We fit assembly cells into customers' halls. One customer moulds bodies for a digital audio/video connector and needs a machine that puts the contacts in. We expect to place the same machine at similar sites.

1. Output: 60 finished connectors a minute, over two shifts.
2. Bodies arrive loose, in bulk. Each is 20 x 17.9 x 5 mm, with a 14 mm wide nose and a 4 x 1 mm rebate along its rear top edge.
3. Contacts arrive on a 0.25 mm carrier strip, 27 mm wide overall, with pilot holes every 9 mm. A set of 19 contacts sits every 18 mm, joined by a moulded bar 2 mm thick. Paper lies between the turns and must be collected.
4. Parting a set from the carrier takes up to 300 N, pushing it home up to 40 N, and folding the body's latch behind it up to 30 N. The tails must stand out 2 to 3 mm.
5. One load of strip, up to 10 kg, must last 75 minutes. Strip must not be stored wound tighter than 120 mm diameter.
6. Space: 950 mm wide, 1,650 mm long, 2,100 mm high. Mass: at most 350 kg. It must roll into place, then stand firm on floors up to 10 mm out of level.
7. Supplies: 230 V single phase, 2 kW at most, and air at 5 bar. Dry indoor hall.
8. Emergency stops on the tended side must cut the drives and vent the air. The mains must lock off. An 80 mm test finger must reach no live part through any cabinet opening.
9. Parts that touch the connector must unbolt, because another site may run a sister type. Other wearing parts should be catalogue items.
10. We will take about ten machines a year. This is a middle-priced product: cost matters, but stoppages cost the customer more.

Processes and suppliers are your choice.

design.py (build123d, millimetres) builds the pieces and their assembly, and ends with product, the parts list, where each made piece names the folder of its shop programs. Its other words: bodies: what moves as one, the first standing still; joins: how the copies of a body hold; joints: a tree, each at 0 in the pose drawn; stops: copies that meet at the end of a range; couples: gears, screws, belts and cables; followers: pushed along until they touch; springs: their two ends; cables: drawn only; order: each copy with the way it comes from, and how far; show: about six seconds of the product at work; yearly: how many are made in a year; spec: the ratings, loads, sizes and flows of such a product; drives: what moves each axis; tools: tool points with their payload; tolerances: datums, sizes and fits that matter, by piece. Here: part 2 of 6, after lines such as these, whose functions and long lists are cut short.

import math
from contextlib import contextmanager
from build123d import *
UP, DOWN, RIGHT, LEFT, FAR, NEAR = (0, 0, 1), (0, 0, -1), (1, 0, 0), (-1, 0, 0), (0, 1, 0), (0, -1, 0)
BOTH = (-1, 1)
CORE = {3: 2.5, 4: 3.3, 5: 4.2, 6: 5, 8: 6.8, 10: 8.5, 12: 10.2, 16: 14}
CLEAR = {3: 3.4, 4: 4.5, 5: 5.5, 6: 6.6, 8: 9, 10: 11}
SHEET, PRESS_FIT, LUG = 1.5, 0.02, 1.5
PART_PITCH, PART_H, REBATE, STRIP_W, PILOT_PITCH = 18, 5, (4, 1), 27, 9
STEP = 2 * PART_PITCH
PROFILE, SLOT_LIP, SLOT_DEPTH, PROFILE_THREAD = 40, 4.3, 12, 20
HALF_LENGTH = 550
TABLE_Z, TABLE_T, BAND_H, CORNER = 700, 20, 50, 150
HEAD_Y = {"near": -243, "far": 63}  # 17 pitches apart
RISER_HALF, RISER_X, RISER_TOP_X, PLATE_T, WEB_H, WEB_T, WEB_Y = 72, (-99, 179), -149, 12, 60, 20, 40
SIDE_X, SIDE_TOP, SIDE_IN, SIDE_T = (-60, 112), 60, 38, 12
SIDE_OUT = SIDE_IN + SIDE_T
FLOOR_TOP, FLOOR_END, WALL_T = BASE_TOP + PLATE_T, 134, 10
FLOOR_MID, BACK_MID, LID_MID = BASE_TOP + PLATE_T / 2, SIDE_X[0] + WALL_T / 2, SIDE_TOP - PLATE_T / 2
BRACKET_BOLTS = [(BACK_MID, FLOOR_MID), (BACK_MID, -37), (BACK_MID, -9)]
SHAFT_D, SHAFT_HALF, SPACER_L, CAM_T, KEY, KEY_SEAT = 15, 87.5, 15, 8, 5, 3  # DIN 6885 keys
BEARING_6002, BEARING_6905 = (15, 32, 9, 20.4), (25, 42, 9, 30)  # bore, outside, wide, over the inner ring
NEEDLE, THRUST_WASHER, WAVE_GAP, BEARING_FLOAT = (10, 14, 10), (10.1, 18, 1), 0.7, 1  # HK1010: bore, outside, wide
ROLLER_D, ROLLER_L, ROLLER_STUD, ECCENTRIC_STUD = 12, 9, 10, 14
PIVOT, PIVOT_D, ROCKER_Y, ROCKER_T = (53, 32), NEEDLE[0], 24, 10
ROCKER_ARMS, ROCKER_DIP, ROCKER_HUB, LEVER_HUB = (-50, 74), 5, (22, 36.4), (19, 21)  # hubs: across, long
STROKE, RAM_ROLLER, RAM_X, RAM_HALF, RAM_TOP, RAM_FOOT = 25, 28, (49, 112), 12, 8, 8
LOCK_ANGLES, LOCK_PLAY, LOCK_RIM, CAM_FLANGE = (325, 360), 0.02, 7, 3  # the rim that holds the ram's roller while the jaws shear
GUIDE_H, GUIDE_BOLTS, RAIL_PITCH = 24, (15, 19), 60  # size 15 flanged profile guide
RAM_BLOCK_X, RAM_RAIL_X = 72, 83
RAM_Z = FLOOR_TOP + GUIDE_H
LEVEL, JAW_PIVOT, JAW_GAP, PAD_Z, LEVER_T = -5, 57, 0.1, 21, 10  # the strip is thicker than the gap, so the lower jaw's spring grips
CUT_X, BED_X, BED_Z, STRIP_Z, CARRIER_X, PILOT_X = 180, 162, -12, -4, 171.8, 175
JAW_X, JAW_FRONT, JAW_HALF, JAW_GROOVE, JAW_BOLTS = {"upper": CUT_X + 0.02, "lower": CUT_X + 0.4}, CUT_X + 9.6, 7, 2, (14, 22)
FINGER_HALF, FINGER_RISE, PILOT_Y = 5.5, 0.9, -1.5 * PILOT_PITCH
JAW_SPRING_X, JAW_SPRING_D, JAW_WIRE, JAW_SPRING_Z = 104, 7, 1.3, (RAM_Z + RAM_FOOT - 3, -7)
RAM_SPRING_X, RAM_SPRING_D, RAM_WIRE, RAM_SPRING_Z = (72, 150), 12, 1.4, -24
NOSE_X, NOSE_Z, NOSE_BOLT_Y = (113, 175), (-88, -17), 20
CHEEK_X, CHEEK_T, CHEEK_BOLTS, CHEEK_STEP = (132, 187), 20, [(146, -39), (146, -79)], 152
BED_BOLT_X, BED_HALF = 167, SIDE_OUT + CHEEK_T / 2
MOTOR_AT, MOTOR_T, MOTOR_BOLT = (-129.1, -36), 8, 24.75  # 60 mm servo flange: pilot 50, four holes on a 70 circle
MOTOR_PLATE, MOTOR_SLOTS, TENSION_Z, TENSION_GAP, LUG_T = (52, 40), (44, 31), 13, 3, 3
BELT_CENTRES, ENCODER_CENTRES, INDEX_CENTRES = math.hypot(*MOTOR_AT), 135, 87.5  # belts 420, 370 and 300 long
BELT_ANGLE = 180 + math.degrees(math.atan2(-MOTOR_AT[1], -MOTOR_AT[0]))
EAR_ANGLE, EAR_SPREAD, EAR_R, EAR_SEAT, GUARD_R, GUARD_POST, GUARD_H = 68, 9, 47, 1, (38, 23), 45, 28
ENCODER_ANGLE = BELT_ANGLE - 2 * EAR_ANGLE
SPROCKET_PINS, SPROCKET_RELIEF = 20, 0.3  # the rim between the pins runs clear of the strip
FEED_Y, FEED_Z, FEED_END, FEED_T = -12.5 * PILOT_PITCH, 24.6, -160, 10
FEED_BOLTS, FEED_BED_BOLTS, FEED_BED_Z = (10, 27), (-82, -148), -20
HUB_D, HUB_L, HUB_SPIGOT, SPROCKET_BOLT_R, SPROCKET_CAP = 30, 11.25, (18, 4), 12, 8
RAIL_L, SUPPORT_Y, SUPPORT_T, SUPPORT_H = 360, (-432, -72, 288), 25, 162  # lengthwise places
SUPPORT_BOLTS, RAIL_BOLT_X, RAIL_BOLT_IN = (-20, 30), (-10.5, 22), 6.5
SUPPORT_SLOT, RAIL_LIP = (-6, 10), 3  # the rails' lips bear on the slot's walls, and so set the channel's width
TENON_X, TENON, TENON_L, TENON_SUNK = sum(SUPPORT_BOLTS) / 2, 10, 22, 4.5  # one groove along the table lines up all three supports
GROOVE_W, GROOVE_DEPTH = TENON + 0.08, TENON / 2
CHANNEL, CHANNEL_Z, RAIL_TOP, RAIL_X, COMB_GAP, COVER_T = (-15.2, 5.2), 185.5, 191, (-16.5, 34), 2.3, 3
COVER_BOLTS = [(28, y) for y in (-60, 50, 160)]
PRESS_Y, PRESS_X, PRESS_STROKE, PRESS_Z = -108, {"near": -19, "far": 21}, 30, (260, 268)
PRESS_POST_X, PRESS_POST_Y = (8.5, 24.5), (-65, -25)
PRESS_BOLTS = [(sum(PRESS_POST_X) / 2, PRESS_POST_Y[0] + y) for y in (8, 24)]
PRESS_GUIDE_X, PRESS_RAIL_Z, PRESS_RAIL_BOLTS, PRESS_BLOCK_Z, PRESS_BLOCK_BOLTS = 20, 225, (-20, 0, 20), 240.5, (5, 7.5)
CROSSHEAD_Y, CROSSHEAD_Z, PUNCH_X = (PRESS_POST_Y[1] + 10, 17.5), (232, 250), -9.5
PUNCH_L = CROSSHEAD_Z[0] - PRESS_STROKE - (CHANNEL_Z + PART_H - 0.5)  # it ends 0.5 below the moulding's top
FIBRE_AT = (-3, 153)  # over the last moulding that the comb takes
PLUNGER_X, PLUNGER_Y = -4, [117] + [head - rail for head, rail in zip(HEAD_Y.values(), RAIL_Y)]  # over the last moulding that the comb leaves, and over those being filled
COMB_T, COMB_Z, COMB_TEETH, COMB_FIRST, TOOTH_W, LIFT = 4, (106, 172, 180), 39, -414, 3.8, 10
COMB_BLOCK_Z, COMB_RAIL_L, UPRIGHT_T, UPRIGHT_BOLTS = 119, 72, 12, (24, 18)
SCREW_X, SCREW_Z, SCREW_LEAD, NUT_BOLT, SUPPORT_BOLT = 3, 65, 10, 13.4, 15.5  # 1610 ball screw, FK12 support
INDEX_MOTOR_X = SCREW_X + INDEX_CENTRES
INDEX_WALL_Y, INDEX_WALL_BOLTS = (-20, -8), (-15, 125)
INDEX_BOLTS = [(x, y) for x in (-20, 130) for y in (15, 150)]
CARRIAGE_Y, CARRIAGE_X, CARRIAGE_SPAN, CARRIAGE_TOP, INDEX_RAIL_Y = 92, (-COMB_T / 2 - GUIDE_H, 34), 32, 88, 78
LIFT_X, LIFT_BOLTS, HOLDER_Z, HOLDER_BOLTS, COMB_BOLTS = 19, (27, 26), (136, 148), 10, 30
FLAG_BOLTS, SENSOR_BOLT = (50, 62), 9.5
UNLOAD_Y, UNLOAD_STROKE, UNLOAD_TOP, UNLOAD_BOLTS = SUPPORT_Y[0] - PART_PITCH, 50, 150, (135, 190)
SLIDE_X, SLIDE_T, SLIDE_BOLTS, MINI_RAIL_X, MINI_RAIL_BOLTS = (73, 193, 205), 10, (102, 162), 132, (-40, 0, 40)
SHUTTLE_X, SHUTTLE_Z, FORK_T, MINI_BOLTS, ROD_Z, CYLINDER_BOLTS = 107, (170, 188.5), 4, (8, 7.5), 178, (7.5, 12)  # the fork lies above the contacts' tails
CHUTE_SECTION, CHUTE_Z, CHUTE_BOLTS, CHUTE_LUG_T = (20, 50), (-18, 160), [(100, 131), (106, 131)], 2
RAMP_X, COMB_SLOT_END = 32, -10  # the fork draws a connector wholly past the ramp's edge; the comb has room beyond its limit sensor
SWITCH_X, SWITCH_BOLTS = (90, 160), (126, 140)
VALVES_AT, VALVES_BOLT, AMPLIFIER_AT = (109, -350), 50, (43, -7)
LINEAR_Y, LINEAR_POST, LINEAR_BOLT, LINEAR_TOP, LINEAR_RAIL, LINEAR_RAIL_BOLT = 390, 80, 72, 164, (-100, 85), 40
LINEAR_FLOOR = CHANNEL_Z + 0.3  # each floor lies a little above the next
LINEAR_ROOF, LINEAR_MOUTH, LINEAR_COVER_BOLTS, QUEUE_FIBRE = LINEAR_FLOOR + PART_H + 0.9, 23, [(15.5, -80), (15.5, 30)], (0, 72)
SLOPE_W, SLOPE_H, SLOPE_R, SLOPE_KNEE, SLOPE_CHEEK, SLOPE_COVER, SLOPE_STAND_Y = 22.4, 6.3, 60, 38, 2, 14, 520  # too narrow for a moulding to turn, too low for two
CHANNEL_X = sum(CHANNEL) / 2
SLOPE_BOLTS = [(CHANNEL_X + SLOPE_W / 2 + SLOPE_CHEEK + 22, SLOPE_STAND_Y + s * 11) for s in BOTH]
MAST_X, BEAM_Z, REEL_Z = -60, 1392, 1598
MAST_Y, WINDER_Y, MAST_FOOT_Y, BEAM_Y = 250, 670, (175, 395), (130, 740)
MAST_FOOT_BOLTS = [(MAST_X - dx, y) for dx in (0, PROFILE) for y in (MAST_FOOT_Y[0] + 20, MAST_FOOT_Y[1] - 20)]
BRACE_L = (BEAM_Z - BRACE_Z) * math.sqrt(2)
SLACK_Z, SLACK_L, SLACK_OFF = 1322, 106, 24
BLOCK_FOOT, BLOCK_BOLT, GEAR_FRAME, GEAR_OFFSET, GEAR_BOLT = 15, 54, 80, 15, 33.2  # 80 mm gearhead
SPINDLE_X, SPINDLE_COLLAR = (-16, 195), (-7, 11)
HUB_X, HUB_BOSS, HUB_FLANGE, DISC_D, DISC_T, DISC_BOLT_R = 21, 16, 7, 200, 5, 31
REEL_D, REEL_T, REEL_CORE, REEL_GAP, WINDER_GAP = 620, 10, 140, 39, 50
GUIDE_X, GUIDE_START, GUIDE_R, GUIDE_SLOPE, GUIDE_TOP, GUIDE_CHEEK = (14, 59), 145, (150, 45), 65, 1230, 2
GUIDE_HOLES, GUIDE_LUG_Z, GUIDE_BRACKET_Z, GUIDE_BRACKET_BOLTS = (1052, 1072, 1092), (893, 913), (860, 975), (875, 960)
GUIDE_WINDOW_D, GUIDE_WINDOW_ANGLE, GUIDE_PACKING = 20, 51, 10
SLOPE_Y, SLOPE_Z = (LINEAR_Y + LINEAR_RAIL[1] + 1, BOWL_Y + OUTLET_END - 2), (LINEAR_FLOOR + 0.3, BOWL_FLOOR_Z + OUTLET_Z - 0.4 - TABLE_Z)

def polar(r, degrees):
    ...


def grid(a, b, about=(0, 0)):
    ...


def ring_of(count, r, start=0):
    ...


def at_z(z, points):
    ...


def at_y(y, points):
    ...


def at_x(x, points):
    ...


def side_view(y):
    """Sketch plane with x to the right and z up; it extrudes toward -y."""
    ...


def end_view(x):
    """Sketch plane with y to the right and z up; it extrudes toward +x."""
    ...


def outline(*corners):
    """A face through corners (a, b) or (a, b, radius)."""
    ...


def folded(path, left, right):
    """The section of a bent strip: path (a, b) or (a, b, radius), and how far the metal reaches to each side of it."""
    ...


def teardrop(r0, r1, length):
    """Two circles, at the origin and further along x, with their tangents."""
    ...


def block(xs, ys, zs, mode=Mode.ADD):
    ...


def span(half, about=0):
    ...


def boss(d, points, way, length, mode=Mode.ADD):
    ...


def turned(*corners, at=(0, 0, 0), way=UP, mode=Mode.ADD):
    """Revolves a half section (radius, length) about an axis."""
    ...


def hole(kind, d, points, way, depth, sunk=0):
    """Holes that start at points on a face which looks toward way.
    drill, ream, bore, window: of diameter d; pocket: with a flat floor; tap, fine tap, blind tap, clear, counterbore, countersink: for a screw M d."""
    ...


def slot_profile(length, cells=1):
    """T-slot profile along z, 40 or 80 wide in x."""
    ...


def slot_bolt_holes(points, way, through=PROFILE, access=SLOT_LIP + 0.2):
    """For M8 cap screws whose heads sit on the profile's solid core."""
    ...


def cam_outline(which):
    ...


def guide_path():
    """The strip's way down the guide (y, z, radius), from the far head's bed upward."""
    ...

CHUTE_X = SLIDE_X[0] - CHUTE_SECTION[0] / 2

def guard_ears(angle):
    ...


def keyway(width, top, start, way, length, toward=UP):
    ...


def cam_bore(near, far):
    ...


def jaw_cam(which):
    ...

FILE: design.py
def make_insertion_cam():
    near, far = span(SIDE_IN - SPACER_L - CAM_T)
    with BuildPart() as disc:
        extrude(side_view(0) * cam_outline("ram"), amount=ROLLER_L, dir=NEAR)
        boss(2 * (RAM_ROLLER + STROKE) - ROLLER_D + 1, [(0, -ROLLER_L, 0)], NEAR, CAM_FLANGE)
        with BuildSketch(side_view(0)):
            with BuildLine(mode=Mode.PRIVATE):
                rim = CenterArc((0, 0), RAM_ROLLER + ROLLER_D / 2 + LOCK_PLAY + LOCK_RIM / 2, LOCK_ANGLES[0], LOCK_ANGLES[1] - LOCK_ANGLES[0])
            SlotArc(rim, LOCK_RIM)
        extrude(amount=ROLLER_L, dir=NEAR)
        boss(26, [(0, near, 0)], FAR, far - near)
        cam_bore(near, far)
    return disc.part


def make_upper_jaw_cam():
    with BuildPart() as disc:
        jaw_cam("upper")
    return disc.part


def make_lower_jaw_cam():
    with BuildPart() as disc:
        jaw_cam("lower")
    return disc.part


def make_shaft_spacer():
    with BuildPart() as spacer:
        turned((SHAFT_D / 2 + 0.1, 0), (10, 0), (10, SPACER_L), (SHAFT_D / 2 + 0.1, SPACER_L))
    return spacer.part


ROCKER_END = SIDE_IN - THRUST_WASHER[2]


def make_rocker():
    tail, nose = ROCKER_ARMS
    with BuildPart() as rocker:
        with BuildSketch(Plane.XY.offset(ROCKER_END - ROCKER_Y)):
            add(teardrop(12, 8, nose))
            add(Rot(0, 0, 180) * teardrop(12, 8, -tail))
        extrude(amount=-ROCKER_T)
        boss(ROCKER_HUB[0], [(0, 0, 0)], UP, ROCKER_HUB[1])
        hole("ream", NEEDLE[1] - PRESS_FIT, [(0, 0, ROCKER_HUB[1])], UP, ROCKER_HUB[1])
        hole("tap", 6, [(tail, 0, ROCKER_END - ROCKER_Y)], UP, ROCKER_T)
        hole("ream", 6.02, [(nose, 0, ROCKER_END - ROCKER_Y)], UP, ROCKER_T)
    return rocker.part


RAM_BOLTS = grid(*GUIDE_BOLTS, (RAM_BLOCK_X, 0))
LEVER_IN = RAM_HALF + THRUST_WASHER[2]
LEVER_Y, CLIP_Y = LEVER_IN + LEVER_T / 2, LEVER_IN + LEVER_HUB[1] + WAVE_GAP
LEVER_END = {which: x + JAW_GROOVE for which, x in JAW_X.items()}
TONGUE_Y = 0.5


def make_ram():
    back, front = RAM_X
    with BuildPart() as ram:
        with BuildSketch(Plane.XY.offset(RAM_Z)):
            add(outline((RAM_ROLLER - 8, TONGUE_Y), (back, TONGUE_Y, 6.5), (back, -24), (front, -24), (front, 24), (back, 24), (back, RAM_HALF, 6.5), (RAM_ROLLER - 8, RAM_HALF)))
        extrude(amount=RAM_TOP - RAM_Z)
        for s in BOTH:
            block((0, front), (s * RAM_HALF, s * 25), (RAM_Z + RAM_FOOT, RAM_TOP), Mode.SUBTRACT)
        hole("clear", 5, at_z(RAM_Z, RAM_BOLTS), DOWN, RAM_FOOT)
        hole("pocket", JAW_SPRING_D + 0.5, [(JAW_SPRING_X, s * LEVER_Y, RAM_Z + RAM_FOOT) for s in BOTH], UP, RAM_Z + RAM_FOOT - JAW_SPRING_Z[0])
        hole("pocket", RAM_SPRING_D + 1, [(front, 0, RAM_SPRING_Z)], RIGHT, front - RAM_SPRING_X[0])
        hole("ream", PIVOT_D - PRESS_FIT, [(JAW_PIVOT, RAM_HALF, LEVEL)], FAR, 2 * RAM_HALF)
        hole("tap", 6, [(RAM_ROLLER, RAM_HALF, 0)], FAR, RAM_HALF - TONGUE_Y)
    return ram.part


def jaw_lever(which, arm):
    low, s = LEVEL - 10, 1 if which == "upper" else -1
    face = outline((JAW_PIVOT - 10, low, 8), *arm, (85, PAD_Z, 10), (JAW_PIVOT - 10, LEVEL + 10, 8))
    extrude(side_view(LEVER_T / 2) * face, amount=LEVER_T, dir=NEAR)
    boss(LEVER_HUB[0], [(JAW_PIVOT, -s * LEVER_T / 2, LEVEL)], (0, s, 0), LEVER_HUB[1])
    hole("ream", NEEDLE[1] - PRESS_FIT, [(JAW_PIVOT, s * (LEVER_HUB[1] - LEVER_T / 2), LEVEL)], (0, s, 0), LEVER_HUB[1])
    hole("pocket", JAW_SPRING_D + 0.5, [(JAW_SPRING_X, 0, low)], DOWN, JAW_SPRING_Z[1] - low)
    hole("blind tap", 3, [(LEVER_END[which], 0, LEVEL + s * z) for z in JAW_BOLTS], RIGHT, 7)


def make_upper_lever():
    with BuildPart() as lever:
        jaw_lever("upper", [(134, LEVEL - 10, 3), (134, LEVEL + 10, 5), (LEVER_END["upper"], LEVEL + 10), (LEVER_END["upper"], PAD_Z)])
    return lever.part


def make_lower_lever():
    with BuildPart() as lever:
        jaw_lever("lower", [(113, LEVEL - 10, 5), (129, LEVEL - 26, 5), (LEVER_END["lower"], LEVEL - 26), (LEVER_END["lower"], LEVEL - 10), (134, LEVEL - 10, 5), (134, PAD_Z, 2)])
    return lever.part


def jaw(which, side):
    thick = JAW_FRONT - JAW_X[which]
    with BuildSketch(end_view(0)) as section:
        add(outline((-JAW_HALF, JAW_GAP / 2), (JAW_HALF, JAW_GAP / 2), (LEVER_Y - 8, 4, 4.5), *side, (LEVER_Y + 8, 26, 1), (LEVER_Y - 8, 26, 1), (LEVER_Y - 8, 9, 4.5), (-JAW_HALF, 6)))
    extrude(section.sketch, amount=thick)
    block((0, JAW_GROOVE), span(LEVER_T / 2 + 0.03, LEVER_Y), (0, 26), Mode.SUBTRACT)  # the lever's end sits in it, and takes the twist of the cut
    hole("counterbore", 3, [(thick, LEVER_Y, z) for z in JAW_BOLTS], RIGHT, thick - JAW_GROOVE, 3.3)


def make_upper_jaw():
    with BuildPart() as blade:
        jaw("upper", [(LEVER_Y + 8, 7)])
    return blade.part


def make_lower_jaw():  # its finger stands in the gap that the last cut left in the strip, and pushes that set home
    start, end = span(FINGER_HALF, STEP)
    with BuildPart() as anvil:
        jaw("lower", [(start - 3, 4, 4.5), (start, -FINGER_RISE), (end, -FINGER_RISE), (end, 7, 2), (LEVER_Y + 8, 13, 4.5)])
    return anvil.part


def coil(d, wire, length):
    turned((d / 2 - wire, 0), (d / 2, 0), (d / 2, length), (d / 2 - wire, length))


def make_jaw_spring():
    with BuildPart() as spring:
        coil(JAW_SPRING_D, JAW_WIRE, JAW_SPRING_Z[1] - JAW_SPRING_Z[0])
    return spring.part


def make_ram_spring():
    with BuildPart() as spring:
        coil(RAM_SPRING_D, RAM_WIRE, RAM_SPRING_X[1] - RAM_SPRING_X[0])
    return spring.part


def make_nose_block():
    (back, front), (low, high) = NOSE_X, NOSE_Z
    lug = RAM_SPRING_X[1] - 4
    with BuildPart() as nose:
        with BuildSketch(Plane.XY.offset(low)):
            half = [(FLOOR_END, SIDE_IN + 1, 8.5), (back, SIDE_IN + 1), (back, SIDE_OUT), (front, SIDE_OUT)]
            add(outline(*half, *[(c[0], -c[1], *c[2:]) for c in half[::-1]]))
        extrude(amount=high - low)
        block((FLOOR_END, front), span(29), (-40, high), Mode.SUBTRACT)
        block((lug, lug + 14), span(9), (-40, high + 2))
        hole("pocket", RAM_SPRING_D + 1, [(lug, 0, RAM_SPRING_Z)], LEFT, RAM_SPRING_X[1] - lug)
        hole("counterbore", 6, [(front, s * NOSE_BOLT_Y, FLOOR_MID) for s in BOTH], RIGHT, front - FLOOR_END, 7)
        for s in BOTH:
            hole("blind tap", 8, at_y(s * SIDE_OUT, CHEEK_BOLTS), (0, s, 0), 13)
    return nose.part


def make_nose_cheek():
    back, front = CHEEK_X
    with BuildPart() as cheek:
        with BuildSketch(side_view(CHEEK_T / 2)):
            add(outline((back, -93), (front, -93), (front, BED_Z), (CHEEK_STEP, BED_Z, 4.5), (CHEEK_STEP, 35), (back, 35, 3)))
        extrude(amount=CHEEK_T)
        hole("clear", 8, at_y(CHEEK_T / 2, CHEEK_BOLTS), FAR, CHEEK_T)
        hole("blind tap", 4, [(BED_BOLT_X, s * CHEEK_T / 4, BED_Z) for s in BOTH], UP, 10)
        hole("blind tap", 5, [(CHEEK_STEP, 0, z) for z in FEED_BOLTS], RIGHT, 12)
    return cheek.part


CUTTER_BOLTS = [(BED_BOLT_X, s * (BED_HALF - CHEEK_T / 4)) for s in BOTH]


def make_cutter():  # the play of its screws sets it 0.02 from the upper jaw
    with BuildPart() as cutter:
        block((BED_X, CUT_X), span(BED_HALF - 0.1), (BED_Z, STRIP_Z))
        hole("clear", 4, at_z(STRIP_Z, CUTTER_BOLTS), UP, STRIP_Z - BED_Z)
        hole("drill", 2.5, [(PILOT_X, PILOT_Y, STRIP_Z)], UP, STRIP_Z - BED_Z)
    return cutter.part


def make_strip_cover():  # its ball plunger drops into a pilot hole, and centres the strip at this head
    roof = STRIP_Z + 0.6
    with BuildPart() as cover:
        block((BED_X, CUT_X - 0.5), span(BED_HALF - 0.1), (STRIP_Z, 0))
        with BuildSketch(end_view(CARRIER_X)):
            add(outline((-BED_HALF, STRIP_Z), (BED_HALF, STRIP_Z), (BED_HALF, roof + 2), (BED_HALF - 10, roof), (-BED_HALF, roof)))
        extrude(amount=CUT_X - CARRIER_X, mode=Mode.SUBTRACT)
        hole("clear", 4, at_z(STRIP_Z, CUTTER_BOLTS), DOWN, -STRIP_Z)
        hole("tap", 4, [(PILOT_X, PILOT_Y, 0)], UP, -roof)
    return cover.part


BRIDGE_HALF = (HEAD_Y["far"] - HEAD_Y["near"]) / 2 - BED_HALF
BRIDGE_BOLTS = [(BED_BOLT_X, s * (BRIDGE_HALF - CHEEK_T / 4)) for s in BOTH]


def make_strip_bridge():
    with BuildPart() as bridge:
        block((BED_X, 202), span(BRIDGE_HALF - 0.1), (BED_Z, 0))
        block((CARRIER_X, CARRIER_X + STRIP_W + 0.2), span(BRIDGE_HALF), (STRIP_Z, 0), Mode.SUBTRACT)
        block((CUT_X + 8, CARRIER_X + STRIP_W + 0.2), span(BRIDGE_HALF), (STRIP_Z - 1.5, 0), Mode.SUBTRACT)  # for the lower row
        hole("clear", 4, at_z(0, BRIDGE_BOLTS), UP, -BED_Z)
    return bridge.part


def motor_window(x, z):
    """Room for a servo's body as its plate slides."""
    return outline(*[(x + a, z + b, 4) for a, b in ((-35, -31.5), (35, -31.5), (35, 31.5), (-35, 31.5))])


def make_motor_bracket():
    x, z = MOTOR_AT
    with BuildPart() as bracket:
        with BuildSketch(side_view(MOTOR_T / 2)):
            add(outline(*[(a, z + s * MOTOR_PLATE[1], 2) for a, s in ((x - MOTOR_PLATE[0] - TENSION_GAP, -1), (-47, -1), (-47, 1), (x - MOTOR_PLATE[0] - TENSION_GAP, 1))]))
            add(motor_window(x, z), mode=Mode.SUBTRACT)
        extrude(amount=MOTOR_T)
        hole("clear", 5, at_y(MOTOR_T / 2, BRACKET_BOLTS), FAR, MOTOR_T)
        hole("drill", 4, [(BACK_MID, MOTOR_T / 2, (a[1] + b[1]) / 2) for a, b in zip(BRACKET_BOLTS, BRACKET_BOLTS[1:])], FAR, MOTOR_T)
        hole("tap", 5, at_y(MOTOR_T / 2, grid(*MOTOR_SLOTS, MOTOR_AT)), FAR, MOTOR_T)
        hole("blind tap", 4, [(x - MOTOR_PLATE[0] - TENSION_GAP, 0, z + TENSION_Z)], LEFT, 6)
    return bracket.part


def make_motor_plate():
    with BuildPart() as plate:
        with BuildSketch(side_view(MOTOR_T / 2)):
            RectangleRounded(2 * MOTOR_PLATE[0], 2 * MOTOR_PLATE[1], 2)
            with Locations(*grid(*MOTOR_SLOTS)):
                SlotCenterToCenter(2 * TENSION_GAP, CLEAR[5], mode=Mode.SUBTRACT)
        extrude(amount=MOTOR_T)
        hole("bore", 50.05, [(0, MOTOR_T / 2, 0)], FAR, MOTOR_T)
        hole("tap", 4, at_y(MOTOR_T / 2, grid(MOTOR_BOLT, MOTOR_BOLT)), FAR, MOTOR_T)
        hole("drill", 5, at_y(MOTOR_T / 2, [(-MOTOR_SLOTS[0] - 1, s * 6) for s in BOTH]), FAR, MOTOR_T)
        hole("blind tap", 4, [(-MOTOR_PLATE[0], 0, TENSION_Z)], LEFT, 14)
    return plate.part


def make_tension_lug():
    with BuildPart() as lug:
        with BuildSketch():
            RectangleRounded(2 * MOTOR_T + 2, 11, 1.5)
        extrude(amount=LUG_T)
        hole("clear", 4, [(s * MOTOR_T / 2, 0, LUG_T) for s in BOTH], UP, LUG_T)
    return lug.part


def guard_face():
    with BuildSketch() as face:
        add(teardrop(*GUARD_R, BELT_CENTRES))
        for s in BOTH:
            with Locations(Rot(0, 0, s * EAR_ANGLE)):
                with Locations((EAR_R - 4, 0)):
                    RectangleRounded(22, 32, 7)
                with Locations((polar(EAR_R, EAR_SPREAD)[0], 0)):
                    SlotOverall(24, CLEAR[5], rotation=90, mode=Mode.SUBTRACT)
    extrude(face.sketch, amount=SHEET)


def make_guard_face():
    with BuildPart() as face:
        guard_face()
    return face.part


def make_guard_back():
    with BuildPart() as back:
        with BuildSketch():
            add(Rot(0, 0, ENCODER_ANGLE) * teardrop(*GUARD_R, BELT_CENTRES))
            with Locations(Rot(0, 0, BELT_ANGLE + EAR_ANGLE) * Pos(EAR_R - 6, 0)):
                RectangleRounded(24, 26, 5)
        extrude(amount=SHEET)
        hole("drill", 28, [(0, 0, SHEET)], UP, SHEET)
        hole("clear", 5, at_z(SHEET, guard_ears(BELT_ANGLE)[2:]), UP, SHEET)
    return back.part


ENCODER_BOLTS = [(ENCODER_CENTRES + x, y) for x, y in ring_of(3, 15)]


def make_encoder_plate():
    with BuildPart() as plate:
        guard_face()
        hole("drill", 20.5, [(ENCODER_CENTRES, 0, SHEET)], UP, SHEET)
        hole("clear", 3, at_z(SHEET, ENCODER_BOLTS), UP, SHEET)
    return plate.part


def make_guard_band():
    with BuildPart() as band:
        with BuildSketch():
            add(teardrop(*GUARD_R, BELT_CENTRES))
            add(teardrop(GUARD_R[0] - 1, GUARD_R[1] - 1, BELT_CENTRES), mode=Mode.SUBTRACT)
            with Locations(Rot(0, 0, -math.degrees(math.asin((GUARD_R[0] - GUARD_R[1]) / BELT_CENTRES))) * Pos(BELT_CENTRES / 2, GUARD_R[0])):
                Rectangle(0.3, 5, mode=Mode.SUBTRACT)  # the seam
        extrude(amount=-GUARD_H)
    return band.part


# ---------------------------------------------------------------- Strip feed

FEED_BED_Y = (FEED_END, -SIDE_OUT - CHEEK_T - 1)
FEED_BED_X, SCRAP_T = 186, 2.5
SCRAP_BOLTS = [(x, FEED_BED_Z + 4) for x in (BED_X + 6, FEED_BED_X - 6)]


def make_feed_plate():
    with BuildPart() as plate:
        with BuildSketch(end_view(CHEEK_STEP)):
            add(outline((FEED_END, FEED_BED_Z), (FEED_BED_Y[1], FEED_BED_Z), (FEED_BED_Y[1], -6, 5), (-SIDE_OUT, -6), (-SIDE_OUT, 36), (-72, FEED_Z + 34, 5), (FEED_END, FEED_Z + 34, 5)))
        extrude(amount=FEED_T)
        hole("bore", 50.05, [(BED_X, FEED_Y, FEED_Z)], RIGHT, FEED_T)
        hole("tap", 4, at_x(BED_X, grid(MOTOR_BOLT, MOTOR_BOLT, (FEED_Y, FEED_Z)) + [(y, FEED_BED_Z + 7) for y in FEED_BED_BOLTS]), RIGHT, FEED_T)
        hole("clear", 5, [(BED_X, -BED_HALF, z) for z in FEED_BOLTS], RIGHT, FEED_T)
    return plate.part


def make_feed_bed():  # open at the front, so that uncut sets pass
    with BuildPart() as bed:
        block((BED_X, FEED_BED_X), FEED_BED_Y, (FEED_BED_Z, STRIP_Z + 2))
        block((CARRIER_X, FEED_BED_X), FEED_BED_Y, (STRIP_Z, 0), Mode.SUBTRACT)
        block(span(1.6, PILOT_X + 0.2), FEED_BED_Y, (STRIP_Z - 2.5, 0), Mode.SUBTRACT)
        hole("clear", 4, [(FEED_BED_X, y, FEED_BED_Z + 7) for y in FEED_BED_BOLTS], RIGHT, FEED_BED_X - BED_X)
        hole("blind tap", 3, at_y(FEED_END, SCRAP_BOLTS), NEAR, 7)
    return bed.part


def make_scrap_chute():  # it leads the empty carrier over the table's edge
    with BuildPart() as chute:
        with BuildSketch(end_view(BED_X)):
            add(folded([(FEED_END, FEED_BED_Z), (FEED_END, STRIP_Z - 1, 2 * SCRAP_T), (-HALF_LENGTH - HEAD_Y["near"] - 5, STRIP_Z - 13)], SCRAP_T, 0))
        extrude(amount=FEED_BED_X - BED_X)
        hole("clear", 3, at_y(FEED_END, SCRAP_BOLTS), FAR, SCRAP_T)
    return chute.part


SPROCKET_BOLTS = ring_of(3, SPROCKET_BOLT_R, 60)


def make_feed_hub():
    r, end = HUB_SPIGOT[0] / 2, HUB_L + HUB_SPIGOT[1]
    with BuildPart() as hub:
        turned((0, 0), (HUB_D / 2 - 0.5, 0), (HUB_D / 2, 0.5), (HUB_D / 2, HUB_L), (r, HUB_L), (r, end - 0.5), (r - 0.5, end), (0, end))
        hole("ream", 11.02, [(0, 0, end)], UP, end)
        keyway(4.05, 7.3, (0, 0, 0), UP, end, RIGHT)
        hole("tap", 3, at_z(0, SPROCKET_BOLTS), DOWN, HUB_L)
        hole("tap", 4, [(HUB_D / 2, 0, HUB_L / 2)], RIGHT, HUB_D / 2 - 7.3)
    return hub.part


def make_sprocket_cap():
    r = HUB_SPIGOT[0] / 2 + 0.05
    with BuildPart() as cap:
        turned((r, 0), (HUB_D / 2, 0), (HUB_D / 2, SPROCKET_CAP - 0.5), (HUB_D / 2 - 0.5, SPROCKET_CAP), (r, SPROCKET_CAP))
        hole("clear", 3, at_z(SPROCKET_CAP, SPROCKET_BOLTS), UP, SPROCKET_CAP)
    return cap.part


def make_feed_sprocket():
    r = SPROCKET_PINS * PILOT_PITCH / (2 * math.pi) - 0.25
    with BuildPart() as sprocket:
        with BuildSketch():
            Circle(r - SPROCKET_RELIEF)
            with PolarLocations(r, SPROCKET_PINS):
                add(outline((-1, -1), (0.6, -1), (2, -0.5), (2, 0.5), (0.6, 1), (-1, 1)))
        extrude(amount=SHEET)
        hole("ream", HUB_SPIGOT[0] + 0.02, [(0, 0, SHEET)], UP, SHEET)
        hole("clear", 3, at_z(SHEET, SPROCKET_BOLTS), UP, SHEET)
    return sprocket.part


# ---------------------------------------------------------------- Track and indexer

def make_track_support():
    left, right = SUPPORT_SLOT
    with BuildPart() as support:
        with BuildSketch(side_view(SUPPORT_T / 2)):
            add(outline((-44, 0), (52.5, 0), (52.5, 22), (33, 22, 5.5), (33, 90, 5.5), (52.5, 90), (52.5, SUPPORT_H), (right, SUPPORT_H), (right, 100, 5.5), (left, 100, 5.5),
                        (left, SUPPORT_H), (-25, SUPPORT_H), (-25, 22, 5.5), (-44, 22)))
        extrude(amount=SUPPORT_T)
        hole("blind tap", 8, [(x, 0, 0) for x in SUPPORT_BOLTS], DOWN, 16)
        keyway(GROOVE_W, GROOVE_DEPTH, (TENON_X, -SUPPORT_T / 2, 0), FAR, SUPPORT_T)
        hole("blind tap", 4, [(TENON_X, 0, GROOVE_DEPTH)], DOWN, 8)
        hole("blind tap", 4, at_z(SUPPORT_H, [(x, s * RAIL_BOLT_IN) for x in RAIL_BOLT_X for s in BOTH] + [AMPLIFIER_AT]), UP, 9)
    return support.part


RAIL_ENDS, RAIL_BOLT_Y, RAIL_SEAT = span(RAIL_L / 2 - 0.1), span(RAIL_L / 2 - RAIL_BOLT_IN), SUPPORT_H + 18


def rail_lips(xs):
    for s, end in zip(BOTH, RAIL_ENDS):
        block(xs, (end, end - s * SUPPORT_T / 2), (SUPPORT_H - RAIL_LIP, SUPPORT_H))


def make_inner_rail():
    with BuildPart() as rail:
        block((RAIL_X[0], -COMB_GAP), RAIL_ENDS, (SUPPORT_H, CHANNEL_Z + 1.2))
        rail_lips((SUPPORT_SLOT[0], -COMB_GAP))
        block((CHANNEL[0], 0), RAIL_ENDS, (CHANNEL_Z, RAIL_TOP), Mode.SUBTRACT)
        hole("counterbore", 4, [(RAIL_BOLT_X[0], y, CHANNEL_Z) for y in RAIL_BOLT_Y], UP, CHANNEL_Z - SUPPORT_H, CHANNEL_Z - RAIL_SEAT)
    return rail.part


def make_outer_rail():
    with BuildPart() as rail:
        block((COMB_GAP, RAIL_X[1]), RAIL_ENDS, (SUPPORT_H, RAIL_TOP))
        rail_lips((COMB_GAP, SUPPORT_SLOT[1]))
        block((0, CHANNEL[1]), RAIL_ENDS, (CHANNEL_Z, RAIL_TOP), Mode.SUBTRACT)
        hole("counterbore", 4, [(RAIL_BOLT_X[1], y, RAIL_TOP) for y in RAIL_BOLT_Y], UP, RAIL_TOP - SUPPORT_H, RAIL_TOP - RAIL_SEAT)
        hole("blind tap", 4, at_z(RAIL_TOP, COVER_BOLTS), UP, 9)
        hole("blind tap", 5, [(x, PRESS_Y + y, RAIL_TOP) for x, y in PRESS_BOLTS], UP, 15)
    return rail.part


def make_track_cover():
    with BuildPart() as cover:
        with BuildSketch():
            near, far = span(16.5, PRESS_Y)
            add(outline((-8, RAIL_ENDS[0]), (RAIL_X[1], RAIL_ENDS[0]), (RAIL_X[1], RAIL_ENDS[1]), (-8, RAIL_ENDS[1]), (-8, far), (PUNCH_X + 4.5, far, 1.5), (PUNCH_X + 4.5, near, 1.5), (-8, near)))
        extrude(amount=COVER_T)
        hole("clear", 4, at_z(COVER_T, COVER_BOLTS), UP, COVER_T)
        hole("clear", 5, [(x, PRESS_Y + y, COVER_T) for x, y in PRESS_BOLTS], UP, COVER_T)
        hole("tap", 4, at_z(COVER_T, [FIBRE_AT] + [(PLUNGER_X, y) for y in PLUNGER_Y]), UP, COVER_T)
    return cover.part


COMB_BOLT_PLACES = [(CARRIAGE_Y + s * COMB_BOLTS, sum(HOLDER_Z) / 2) for s in BOTH]
COMB_BLOCK_BOLTS = grid(*GUIDE_BOLTS[::-1], (CARRIAGE_Y, COMB_BLOCK_Z))


def make_comb():
    (low, back, tip), half = COMB_Z, TOOTH_W / 2
    first, last, tab = COMB_FIRST - 6, COMB_FIRST + PART_PITCH * (COMB_TEETH - 1) + 6, COMB_BLOCK_Z - GUIDE_BOLTS[0] - 8
    belly = [(-60, low, 20), (-38, low, 4), (-28, tab, 4)]
    with BuildPart() as comb:
        with BuildSketch(end_view(-COMB_T / 2)):
            add(outline((first, back), (first, back - 18, 3), *[(CARRIAGE_Y + y, z, r) for y, z, r in belly], *[(CARRIAGE_Y - y, z, r) for y, z, r in belly[::-1]], (last, back - 18, 3), (last, back)))
            flank = [(5.5, back - 1), (5.5, back), (half, back, 3), (half, tip - 1.5), (1, tip)]
            with Locations(*[(COMB_FIRST + PART_PITCH * k, 0) for k in range(COMB_TEETH)]):
                add(outline(*flank, *[(-c[0], *c[1:]) for c in flank[::-1]]))
        extrude(amount=COMB_T)
        hole("clear", 5, at_x(COMB_T / 2, COMB_BOLT_PLACES), RIGHT, COMB_T)
        hole("countersink", 5, at_x(COMB_T / 2, COMB_BLOCK_BOLTS), RIGHT, COMB_T)
    return comb.part


def make_comb_holder():
    with BuildPart() as holder:
        block((COMB_T / 2, 32), span(COMB_BOLTS + 10, CARRIAGE_Y), HOLDER_Z)
        hole("countersink", 4, [(LIFT_X, CARRIAGE_Y + s * HOLDER_BOLTS, HOLDER_Z[1]) for s in BOTH], UP, HOLDER_Z[1] - HOLDER_Z[0])
        hole("blind tap", 5, at_x(COMB_T / 2, COMB_BOLT_PLACES), LEFT, 10)
    return holder.part


CARRIAGE_Z = PLATE_T + GUIDE_H
CARRIAGE_BOLTS = grid(*GUIDE_BOLTS[::-1], (SCREW_X, CARRIAGE_Y))
NUT_BOLTS = grid(NUT_BOLT, NUT_BOLT, (SCREW_X, SCREW_Z))
LIFT_BOLT_PLACES = [(LIFT_BOLTS[0], CARRIAGE_Y + s * LIFT_BOLTS[1]) for s in BOTH]

UPRIGHT_FEET, COMB_RAIL_Z = grid(*UPRIGHT_BOLTS, (CARRIAGE_Y, (CARRIAGE_Z + CARRIAGE_TOP) / 2)), CARRIAGE_TOP + COMB_RAIL_L / 2
COMB_RAIL_BOLTS = [(CARRIAGE_Y, z) for z in span(RAIL_PITCH / 2, COMB_RAIL_Z)]


def make_carriage():
    with BuildPart() as carriage:
        block(CARRIAGE_X, span(CARRIAGE_SPAN, CARRIAGE_Y), (CARRIAGE_Z, CARRIAGE_TOP))
        hole("bore", 28.05, [(SCREW_X, CARRIAGE_Y - CARRIAGE_SPAN, SCREW_Z)], NEAR, 2 * CARRIAGE_SPAN)
        hole("blind tap", 5, at_y(CARRIAGE_Y - CARRIAGE_SPAN, NUT_BOLTS), NEAR, 8)
        hole("counterbore", 5, at_z(CARRIAGE_TOP, CARRIAGE_BOLTS), UP, CARRIAGE_TOP - CARRIAGE_Z, 5.5)
        hole("blind tap", 4, at_z(CARRIAGE_TOP, LIFT_BOLT_PLACES), UP, 10)
        hole("blind tap", 3, [(CARRIAGE_X[1], CARRIAGE_Y, z) for z in FLAG_BOLTS], RIGHT, 6)
        hole("blind tap", 5, at_x(CARRIAGE_X[0], UPRIGHT_FEET), LEFT, 9.5)
    return carriage.part


def make_comb_upright():  # its guide takes the comb's overhang and thrust off the lift cylinder
    half = [(CARRIAGE_SPAN, CARRIAGE_Z, 3), (CARRIAGE_SPAN, CARRIAGE_TOP + 6, 6), (18, CARRIAGE_TOP + 30, 10), (18, CARRIAGE_TOP + COMB_RAIL_L + 0.5, 3)]
    with BuildPart() as upright:
        with BuildSketch(end_view(CARRIAGE_X[0])), Locations((CARRIAGE_Y, 0)):
            add(outline(*half, *[(-y, z, r) for y, z, r in half[::-1]]))
        extrude(amount=-UPRIGHT_T)
        hole("countersink", 5, at_x(CARRIAGE_X[0] - UPRIGHT_T, UPRIGHT_FEET + COMB_RAIL_BOLTS), LEFT, UPRIGHT_T)
    return upright.part


def make_index_flag():
    with BuildPart() as flag:
        with BuildSketch(end_view(0)):
            add(outline((-5, 21, 1), (5, 21, 1), (5, FLAG_BOLTS[1] + 6, 2), (-5, FLAG_BOLTS[1] + 6, 2)))
        extrude(amount=SHEET)
        hole("clear", 3, [(SHEET, 0, z) for z in FLAG_BOLTS], RIGHT, SHEET)
    return flag.part


INDEX_SENSORS = [(CARRIAGE_X[1] + SHEET / 2, y) for y in (CARRIAGE_Y, CARRIAGE_Y - STEP - 6)]
INDEX_RAIL_BOLTS = [(SCREW_X, INDEX_RAIL_Y + k * RAIL_PITCH) for k in (-1, 0, 1)]
INDEX_WALL_X = (-28, INDEX_MOTOR_X + MOTOR_PLATE[0] + TENSION_GAP)
INDEX_WALL_FEET = [(x, sum(INDEX_WALL_Y) / 2) for x in INDEX_WALL_BOLTS]


def make_index_base():
    with BuildPart() as base:
        extrude(outline(*[(x, y, 3) for x, y in ((INDEX_WALL_X[0] - 2, -30), (INDEX_WALL_X[1], -30), (INDEX_WALL_X[1], 165), (INDEX_WALL_X[0] - 2, 165))]), amount=PLATE_T)
        hole("countersink", 6, at_z(PLATE_T, INDEX_BOLTS), UP, PLATE_T)
        hole("countersink", 6, at_z(0, INDEX_WALL_FEET), DOWN, PLATE_T)
        hole("countersink", 5, at_z(0, INDEX_RAIL_BOLTS), DOWN, PLATE_T)
        hole("tap", 3, [(x, y + s * SENSOR_BOLT, PLATE_T) for x, y in INDEX_SENSORS for s in BOTH], UP, PLATE_T)
    return base.part


def make_index_wall():
    near, far = INDEX_WALL_Y
    with BuildPart() as wall:
        with BuildSketch(side_view(far)):
            add(outline((INDEX_WALL_X[0], PLATE_T), (INDEX_WALL_X[1], PLATE_T), (INDEX_WALL_X[1], 103, 2), (INDEX_WALL_X[0], 103, 8)))
            add(motor_window(INDEX_MOTOR_X, SCREW_Z), mode=Mode.SUBTRACT)
        extrude(amount=far - near)
        with BuildSketch(side_view(far)), Locations((INDEX_MOTOR_X, SCREW_Z)):  # for the servo's lead
            half = [(0, 17), (45, 17, 3), (45, 4.5, 1), (60, 4.5)]
            add(outline(*half, *[(c[0], -c[1], *c[2:]) for c in half[::-1]]))
        extrude(amount=far - near - 4, mode=Mode.SUBTRACT)
        hole("blind tap", 4, [(INDEX_WALL_X[1], near + MOTOR_T / 2, SCREW_Z + TENSION_Z)], RIGHT, 6)
        hole("bore", 36.03, [(SCREW_X, far, SCREW_Z)], FAR, far - near)
        hole("tap", 4, at_y(far, grid(SUPPORT_BOLT, SUPPORT_BOLT, (SCREW_X, SCREW_Z))), FAR, far - near)
        hole("tap", 5, at_y(far, grid(*MOTOR_SLOTS, (INDEX_MOTOR_X, SCREW_Z))), FAR, far - near)
        hole("blind tap", 6, at_z(PLATE_T, INDEX_WALL_FEET), DOWN, 15)
    return wall.part


# ---------------------------------------------------------------- Presses and unloader

PRESS_RAIL_PLACES = [(PRESS_GUIDE_X, PRESS_RAIL_Z + z) for z in PRESS_RAIL_BOLTS]
CROSSHEAD_BOLTS = grid(*PRESS_BLOCK_BOLTS[::-1], (PRESS_GUIDE_X, PRESS_BLOCK_Z))


def make_press_post():
    foot = RAIL_TOP + COVER_T
    with BuildPart() as post:
        block(PRESS_POST_X, PRESS_POST_Y, (foot, PRESS_Z[0]))
        hole("drill", 7, at_z(PRESS_Z[0], PRESS_BOLTS), UP, PRESS_Z[0] - foot)
        hole("blind tap", 3, at_y(PRESS_POST_Y[1], PRESS_RAIL_PLACES), FAR, 8)
    return post.part


def press_plate(x):
    near, t = PRESS_POST_Y[0], PRESS_Z[1] - PRESS_Z[0]
    left, right = min(x - 11, PRESS_POST_X[0]), max(x + 11, PRESS_POST_X[1])
    corners = [(PRESS_POST_X[0], near), (right, near), (right, 11), (left, 11)] + [(left, -14)] * (x < 0)
    extrude(outline(*[(a, b, 3) for a, b in corners]), amount=t)
    hole("clear", 5, at_z(t, PRESS_BOLTS), UP, t)
    hole("fine tap", 10, [(x, 0, t)], UP, t)


def make_near_press_plate():
    with BuildPart() as plate:
        press_plate(PRESS_X["near"])
    return plate.part


def make_far_press_plate():
    with BuildPart() as plate:
        press_plate(PRESS_X["far"])
    return plate.part


def make_press_crosshead():
    low, high = CROSSHEAD_Z
    with BuildPart() as crosshead:
        block((PRESS_X["near"] - 7, PRESS_GUIDE_X + 11), CROSSHEAD_Y, CROSSHEAD_Z)
        hole("blind tap", 4, [(x, 0, high) for x in PRESS_X.values()], UP, 10)
        hole("clear", 4, [(PUNCH_X, s * PART_PITCH / 2, high) for s in BOTH], UP, high - low)
        hole("clear", 3, at_y(CROSSHEAD_Y[1], CROSSHEAD_BOLTS), FAR, CROSSHEAD_Y[1] - CROSSHEAD_Y[0])
    return crosshead.part


def make_staking_punch():  # it presses the moulding's latch down behind the bar, over the inner rail
    with BuildPart() as punch:
        turned((0, 0), (3.7, 0), (4, -0.3), (4, 2 - PUNCH_L), (1.5, -PUNCH_L), (0, -PUNCH_L))
        hole("blind tap", 4, [(0, 0, 0)], UP, 8.2)
    return punch.part


def make_exit_block():
    near, far, brink = UNLOAD_Y - 22, SUPPORT_Y[0] - 0.1, CHUTE_X - CHUTE_SECTION[0] / 2 + SHEET
    with BuildPart() as ramp:
        with BuildSketch(side_view(far - UNLOAD_Y)):
            add(outline((RAIL_X[0], SUPPORT_H), (brink, SUPPORT_H), (brink, SUPPORT_H + 1.5), (RAMP_X, CHANNEL_Z), (RAIL_X[0], CHANNEL_Z)))
        extrude(amount=far - near)
        block(span(3.5), (COMB_SLOT_END, PART_PITCH), (SUPPORT_H, RAIL_TOP), Mode.SUBTRACT)  # for the comb
        hole("counterbore", 4, [(x, PART_PITCH - RAIL_BOLT_IN, CHANNEL_Z) for x in RAIL_BOLT_X], UP, CHANNEL_Z - SUPPORT_H, CHANNEL_Z - RAIL_SEAT)
    return ramp.part


def make_unloader_support():
    with BuildPart() as support:
        with BuildSketch(side_view(SUPPORT_T / 2)):
            add(outline((109, 0), (214, 0), (214, 22), (198, 22, 5.5), (198, 115, 5.5), (206, 115), (214, 123), (214, UNLOAD_TOP), (SLIDE_X[0], UNLOAD_TOP), (SLIDE_X[0], 128),
                        (86, 115), (128, 115, 5.5), (128, 22, 5.5), (109, 22)))
        extrude(amount=SUPPORT_T)
        hole("blind tap", 8, [(x, 0, 0) for x in UNLOAD_BOLTS], DOWN, 16)
        hole("blind tap", 5, [(x, 0, UNLOAD_TOP) for x in SLIDE_BOLTS], UP, 12)
        hole("blind tap", 3, at_y(SUPPORT_T / 2, CHUTE_BOLTS), FAR, 9)
        hole("drill", CORE[3], at_y(-SUPPORT_T / 2, CHUTE_BOLTS), NEAR, SUPPORT_T - 9)
        hole("blind tap", 3, [(x, -SUPPORT_T / 2, z) for x in SWITCH_X for z in SWITCH_BOLTS], NEAR, 7)
    return support.part


CYLINDER_BOLT_PLACES = [(s * CYLINDER_BOLTS[0], ROD_Z + CYLINDER_BOLTS[1]) for s in BOTH] + [(s * CYLINDER_BOLTS[0], ROD_Z - CYLINDER_BOLTS[1] + 3) for s in BOTH]


def make_slide_base():
    start, face, end = SLIDE_X
    top = UNLOAD_TOP + SLIDE_T
    with BuildPart() as base:
        with BuildSketch(side_view(SUPPORT_T / 2)):
            add(outline((start, UNLOAD_TOP), (end, UNLOAD_TOP), (end, ROD_Z + 18), (face, ROD_Z + 18), (face, top, 4.5), (start, top)))
        extrude(amount=SUPPORT_T)
        hole("countersink", 5, [(x, 0, top) for x in SLIDE_BOLTS], UP, SLIDE_T)
        hole("tap", 3, [(MINI_RAIL_X + x, 0, top) for x in MINI_RAIL_BOLTS], UP, SLIDE_T)
        hole("drill", 10, [(end, 0, ROD_Z)], RIGHT, end - face)
        hole("clear", 4, at_x(end, CYLINDER_BOLT_PLACES), RIGHT, end - face)
    return base.part


SHUTTLE_BOLTS = grid(*MINI_BOLTS, (SHUTTLE_X, 0))
SHUTTLE_END = SHUTTLE_X + 22


def make_shuttle_block():  # of steel, as the target of the two proximity switches
    with BuildPart() as shuttle:
        block((SHUTTLE_X - 20, SHUTTLE_END), span(17.5), SHUTTLE_Z)
        hole("clear", 3, at_z(SHUTTLE_Z[1], SHUTTLE_BOLTS), UP, SHUTTLE_Z[1] - SHUTTLE_Z[0])
        hole("blind tap", 5, [(SHUTTLE_END, 0, ROD_Z)], RIGHT, 10)
    return shuttle.part


def make_shuttle_fork():
    mouth = PART_PITCH - 0.5
    left, right = CHANNEL[0] - 0.3, CHANNEL[1] + 0.3
    with BuildPart() as fork:
        extrude(outline((left - 5, mouth, 1), (left - 5, -24, 3), (40, -24, 5), (60, -mouth, 5), (SHUTTLE_END, -mouth, 2), (SHUTTLE_END, mouth, 2), (right, mouth, 1),
                        (right, -PART_PITCH - 0.5, 1), (left, -PART_PITCH - 0.5, 1), (left, mouth, 1)), amount=FORK_T)
        hole("drill", 3.6, at_z(FORK_T, SHUTTLE_BOLTS), UP, FORK_T)
    return fork.part


def square_tube(w, h, wall, zs):
    with BuildSketch(Plane.XY.offset(zs[0])) as section:
        RectangleRounded(w, h, 2 * wall)
        RectangleRounded(w - 2 * wall, h - 2 * wall, wall, mode=Mode.SUBTRACT)
    extrude(section.sketch, amount=zs[1] - zs[0])


def make_product_chute():
    with BuildPart() as chute:
        square_tube(*CHUTE_SECTION, SHEET, CHUTE_Z)
    return chute.part


def make_chute_lug():
    x, z = CHUTE_BOLTS[1]
    with BuildPart() as lug:
        with BuildSketch(side_view(SUPPORT_T / 2 + CHUTE_LUG_T)):
            add(outline((SLIDE_X[0], z - 15), (x + 6, z - 7, 3), (x + 6, z + 7, 3), (SLIDE_X[0], z + 15)))
        extrude(amount=CHUTE_LUG_T)
        hole("clear", 3, at_y(SUPPORT_T / 2 + CHUTE_LUG_T, CHUTE_BOLTS), FAR, CHUTE_LUG_T)
    return lug.part


# ---------------------------------------------------------------- Linear feeder

def make_feeder_post():
    with BuildPart() as post:
        turned((0, 0), (15, 0), (15, LINEAR_POST), (0, LINEAR_POST))
        hole("drill", 9, [(0, 0, LINEAR_POST)], UP, LINEAR_POST)
    return post.part


def make_linear_rail():
    with BuildPart() as rail:
        block(span(20), LINEAR_RAIL, (LINEAR_TOP, LINEAR_ROOF))
        with BuildSketch(Plane.XY.offset(LINEAR_FLOOR)):
            side = (CHANNEL[1] - CHANNEL[0] - 0.1) / 2
            half = [(side, LINEAR_RAIL[0]), (side, 45), (LINEAR_MOUTH / 2, LINEAR_RAIL[1])]
            add(outline(*half, *[(-x, y) for x, y in half[::-1]]))
        extrude(amount=LINEAR_ROOF - LINEAR_FLOOR, mode=Mode.SUBTRACT)
        hole("counterbore", 5, [(0, s * LINEAR_RAIL_BOLT, LINEAR_FLOOR) for s in BOTH], UP, LINEAR_FLOOR - LINEAR_TOP, 9.5)
        hole("blind tap", 4, at_z(LINEAR_ROOF, LINEAR_COVER_BOLTS), UP, 9)
    return rail.part


def make_linear_cover():
    with BuildPart() as cover:
        block((-5, 20), LINEAR_RAIL, (0, COVER_T))
        hole("clear", 4, at_z(COVER_T, LINEAR_COVER_BOLTS), UP, COVER_T)
        hole("tap", 4, at_z(COVER_T, [QUEUE_FIBRE]), UP, COVER_T)
    return cover.part


SLOPE_L, SLOPE_DROP = SLOPE_Y[1] - SLOPE_Y[0], SLOPE_Z[1] - SLOPE_Z[0]
SLOPE_PATH = [(0, 0), (SLOPE_KNEE, 0, SLOPE_R), (SLOPE_L - SLOPE_KNEE, SLOPE_DROP, SLOPE_R), (SLOPE_L, SLOPE_DROP)]


def along_slope(above, below, width):
    extrude(end_view(0) * folded(SLOPE_PATH, above, below), amount=width, dir=RIGHT)


def make_gravity_chute():
    with BuildPart() as floor:
        along_slope(0, SHEET, SLOPE_W)
    return floor.part


def make_chute_cover():  # it leaves a slit, through which a jam is picked out
    with BuildPart() as cover:
        along_slope(SLOPE_H + SHEET, -SLOPE_H, SLOPE_COVER)
    return cover.part


def make_chute_cheek():
    with BuildPart() as cheek:
        along_slope(SLOPE_H + 4, 4, SLOPE_CHEEK)
    return cheek.part


def make_chute_stand():
    x, top = CHANNEL_X + SLOPE_W / 2 + SLOPE_CHEEK, SLOPE_Z[0] + 40
    with BuildPart() as stand:
        with BuildSketch(side_view(20)):
            add(folded([(x, top), (x, 0, 6), (x + 34, 0)], 3, 0))
        extrude(amount=40)
        hole("clear", 6, [(a, b - SLOPE_STAND_Y, 3) for a, b in SLOPE_BOLTS], UP, 3)
    return stand.part


# ---------------------------------------------------------------- Mast, reel and strip guide

def make_mast_foot():
    with BuildPart() as foot:
        slot_profile(MAST_FOOT_Y[1] - MAST_FOOT_Y[0], 2)
        slot_bolt_holes([(x - MAST_X + PROFILE / 2, -PROFILE / 2, y - MAST_FOOT_Y[0]) for x, y in MAST_FOOT_BOLTS], NEAR)
        slot_bolt_holes([(PROFILE / 2, PROFILE / 2, MAST_Y - MAST_FOOT_Y[0])], FAR)
    return foot.part


def make_mast():
    length = BEAM_Z - TABLE_Z - PROFILE
    with BuildPart() as mast:
        slot_profile(length)
        hole("tap", 8, [(0, 0, 0)], DOWN, PROFILE_THREAD)
        hole("tap", 8, [(0, 0, length)], UP, 25)
    return mast.part


def make_beam():
    with BuildPart() as beam:
        slot_profile(BEAM_Y[1] - BEAM_Y[0], 2)
        slot_bolt_holes([(PROFILE, 0, MAST_Y - BEAM_Y[0])], RIGHT, 2 * PROFILE, PROFILE)
    return beam.part


def make_brace():
    with BuildPart() as brace:
        slot_profile(BRACE_L + PROFILE)
        split(bisect_by=Plane(origin=(0, 0, PROFILE / 2), z_dir=(1, 0, 1)))
        split(bisect_by=Plane(origin=(0, 0, PROFILE / 2 + BRACE_L), z_dir=(1, 0, -1)))
    return brace.part


def make_slack_rod():
    with BuildPart() as rod:
        turned((0, 0), (3.5, 0), (4, 0.5), (4, SLACK_L - 0.5), (3.5, SLACK_L), (0, SLACK_L))
    return rod.part


def make_rod_insulator():
    with BuildPart() as insulator:
        with BuildSketch(), Locations((SLACK_OFF / 2, 0)):
            RectangleRounded(SLACK_OFF + 24, 24, 4)
        extrude(amount=10)
        hole("countersink", 6, [(0, 0, 10)], UP, 10)
        hole("ream", 8.03, [(SLACK_OFF, 0, 10)], UP, 10)
        hole("tap", 4, [(SLACK_OFF + 12, 0, 5)], RIGHT, 9)
    return insulator.part


BLOCK_Z = BEAM_Z + 2 * PROFILE - REEL_Z
GEAR_BOLTS = grid(GEAR_BOLT, GEAR_BOLT, (0, -GEAR_OFFSET))


def make_spindle_block():
    half = [(BLOCK_BOLT + 11, BLOCK_Z), (BLOCK_BOLT + 11, BLOCK_Z + BLOCK_FOOT), (GEAR_FRAME / 2, BLOCK_Z + BLOCK_FOOT, 6.5), (GEAR_FRAME / 2, GEAR_FRAME / 2 - GEAR_OFFSET, 3)]
    with BuildPart() as housing:
        with BuildSketch(end_view(-PROFILE / 2)):
            add(outline(*half, *[(-c[0], *c[1:]) for c in half[::-1]]))
            Circle(BEARING_6905[1] / 2 - 3, mode=Mode.SUBTRACT)
        extrude(amount=PROFILE)
        hole("bore", BEARING_6905[1] - PRESS_FIT, [(PROFILE / 2, 0, 0)], RIGHT, PROFILE / 2 - SPINDLE_X[0])
        hole("counterbore", 5, at_x(PROFILE / 2, GEAR_BOLTS), RIGHT, PROFILE, 5.5)
        hole("clear", 8, [(0, s * BLOCK_BOLT, BLOCK_Z) for s in BOTH], DOWN, BLOCK_FOOT)
        hole("drill", 7, [(sum(SPINDLE_COLLAR) / 2, GEAR_FRAME / 2, 0)], FAR, GEAR_FRAME / 2 - 19)  # reaches the set screw
    return housing.part


def make_spindle():
    r, (start, end), (a, b) = BEARING_6905[0] / 2 + 0.005, SPINDLE_X, SPINDLE_COLLAR  # k5 seats
    with BuildPart() as spindle:
        turned((0, start), (r - 0.5, start), (r, start + 0.5), (r, a), (r + 2, a), (r + 2, b), (r, b), (r, PROFILE / 2 + 1), (r - 0.025, PROFILE / 2 + 1.5), (r - 0.025, end - 26),
               (r - 0.5, end - 25), (r - 0.5, end - 12), (r - 2.5, end), (0, end))
        hole("blind ream", 10.02, [(0, 0, start)], DOWN, 30)
        hole("tap", 5, [(r + 2, 0, (a + b) / 2)], RIGHT, r + 2 - 4)
    return spindle.part


DISC_BOLTS, DRIVE_PIN = ring_of(3, DISC_BOLT_R, 90), (0, -DISC_BOLT_R)


def make_reel_hub():
    r = BEARING_6905[0] / 2 + 0.02
    with BuildPart() as hub:
        turned((r, 0), (40, 0), (40, HUB_FLANGE), (22.5, HUB_FLANGE), (22.5, HUB_FLANGE + HUB_BOSS - 1), (21.5, HUB_FLANGE + HUB_BOSS), (r, HUB_FLANGE + HUB_BOSS))
        hole("tap", 5, at_z(0, DISC_BOLTS), DOWN, HUB_FLANGE)
        hole("ream", 6 - PRESS_FIT, at_z(0, [DRIVE_PIN]), DOWN, HUB_FLANGE)
        hole("tap", 6, [(0, 22.5, HUB_FLANGE + HUB_BOSS / 2)], FAR, 22.5 - r + 1)
    return hub.part


def make_reel_disc():
    with BuildPart() as disc:
        turned((13, 0), (DISC_D / 2, 0), (DISC_D / 2, -DISC_T), (13, -DISC_T))
        hole("countersink", 5, at_z(-DISC_T, DISC_BOLTS), DOWN, DISC_T)
        hole("clear", 6, at_z(-DISC_T, [DRIVE_PIN]), DOWN, DISC_T)
    return disc.part


def make_reel_flange():
    with BuildPart() as flange:
        with BuildSketch():
            Circle(REEL_D / 2)
            with PolarLocations(0, 6):
                add(outline((118, -42, 16), (280, -112, 30), (280, 112, 30), (118, 42, 16)), mode=Mode.SUBTRACT)
        extrude(amount=REEL_T)
        hole("drill", BEARING_6905[0] + 0.5, [(0, 0, REEL_T)], UP, REEL_T)
        hole("drill", 8, at_z(REEL_T, [DRIVE_PIN]), UP, REEL_T)
    return flange.part


def make_reel_core():
    with BuildPart() as core:
        coil(REEL_CORE, 5, REEL_GAP - DISC_T)
    return core.part


def make_reel_ring():
    with BuildPart() as ring:
        coil(DISC_D, (DISC_D - REEL_CORE) / 2 + 10, DISC_T)
    return ring.part


def make_guide_floor():
    (knee, low, _), width = guide_path()[1], GUIDE_X[1] - GUIDE_X[0] - 2 * GUIDE_CHEEK
    with BuildPart() as floor:
        with BuildSketch(end_view(-width / 2)), Locations((-GUIDE_START, -low)):
            add(folded(guide_path(), 0, SHEET))
        extrude(amount=width)
        hole("drill", 5, [(0, knee - GUIDE_START + (z - low) / math.tan(math.radians(GUIDE_SLOPE)), z - low) for z in GUIDE_HOLES], (0, *polar(1, 90 + GUIDE_SLOPE)), SHEET)
        y, z = polar(GUIDE_R[0] - 1, GUIDE_WINDOW_ANGLE - 90)
        hole("window", GUIDE_WINDOW_D, [(0, y, GUIDE_R[0] + z)], (0, *polar(1, 90 + GUIDE_WINDOW_ANGLE)), SHEET + 2)
    return floor.part


def guide_cheek(lug):
    low = guide_path()[0][1]
    with BuildSketch(end_view(0)) as cheek, Locations((-GUIDE_START, -low)):
        add(folded(guide_path(), 8, 5))
        if lug:
            add(outline((MAST_Y - 15, GUIDE_LUG_Z[0] - 10, 5), (MAST_Y + 15, GUIDE_LUG_Z[0] - 10, 5), (MAST_Y + 15, low + 60), (MAST_Y - 15, low + 30)))
    extrude(cheek.sketch, amount=GUIDE_CHEEK)
    if lug:
        hole("clear", 5, [(GUIDE_CHEEK, MAST_Y - GUIDE_START, z - low) for z in GUIDE_LUG_Z], RIGHT, GUIDE_CHEEK)


def make_inner_guide_cheek():
    with BuildPart() as cheek:
        guide_cheek(True)
    return cheek.part


def make_outer_guide_cheek():
    with BuildPart() as cheek:
        guide_cheek(False)
    return cheek.part


def make_guide_bracket():
    reach, low = GUIDE_X[0] - GUIDE_PACKING - MAST_X - PROFILE / 2, GUIDE_BRACKET_Z[0]
    with BuildPart() as bracket:
        block((0, reach), span(15), (0, GUIDE_BRACKET_Z[1] - low))
        hole("counterbore", 8, [(reach, 0, z - low) for z in GUIDE_BRACKET_BOLTS], RIGHT, reach, 9)
        hole("blind tap", 5, [(reach, 0, z - low) for z in GUIDE_LUG_Z], RIGHT, 12)
    return bracket.part
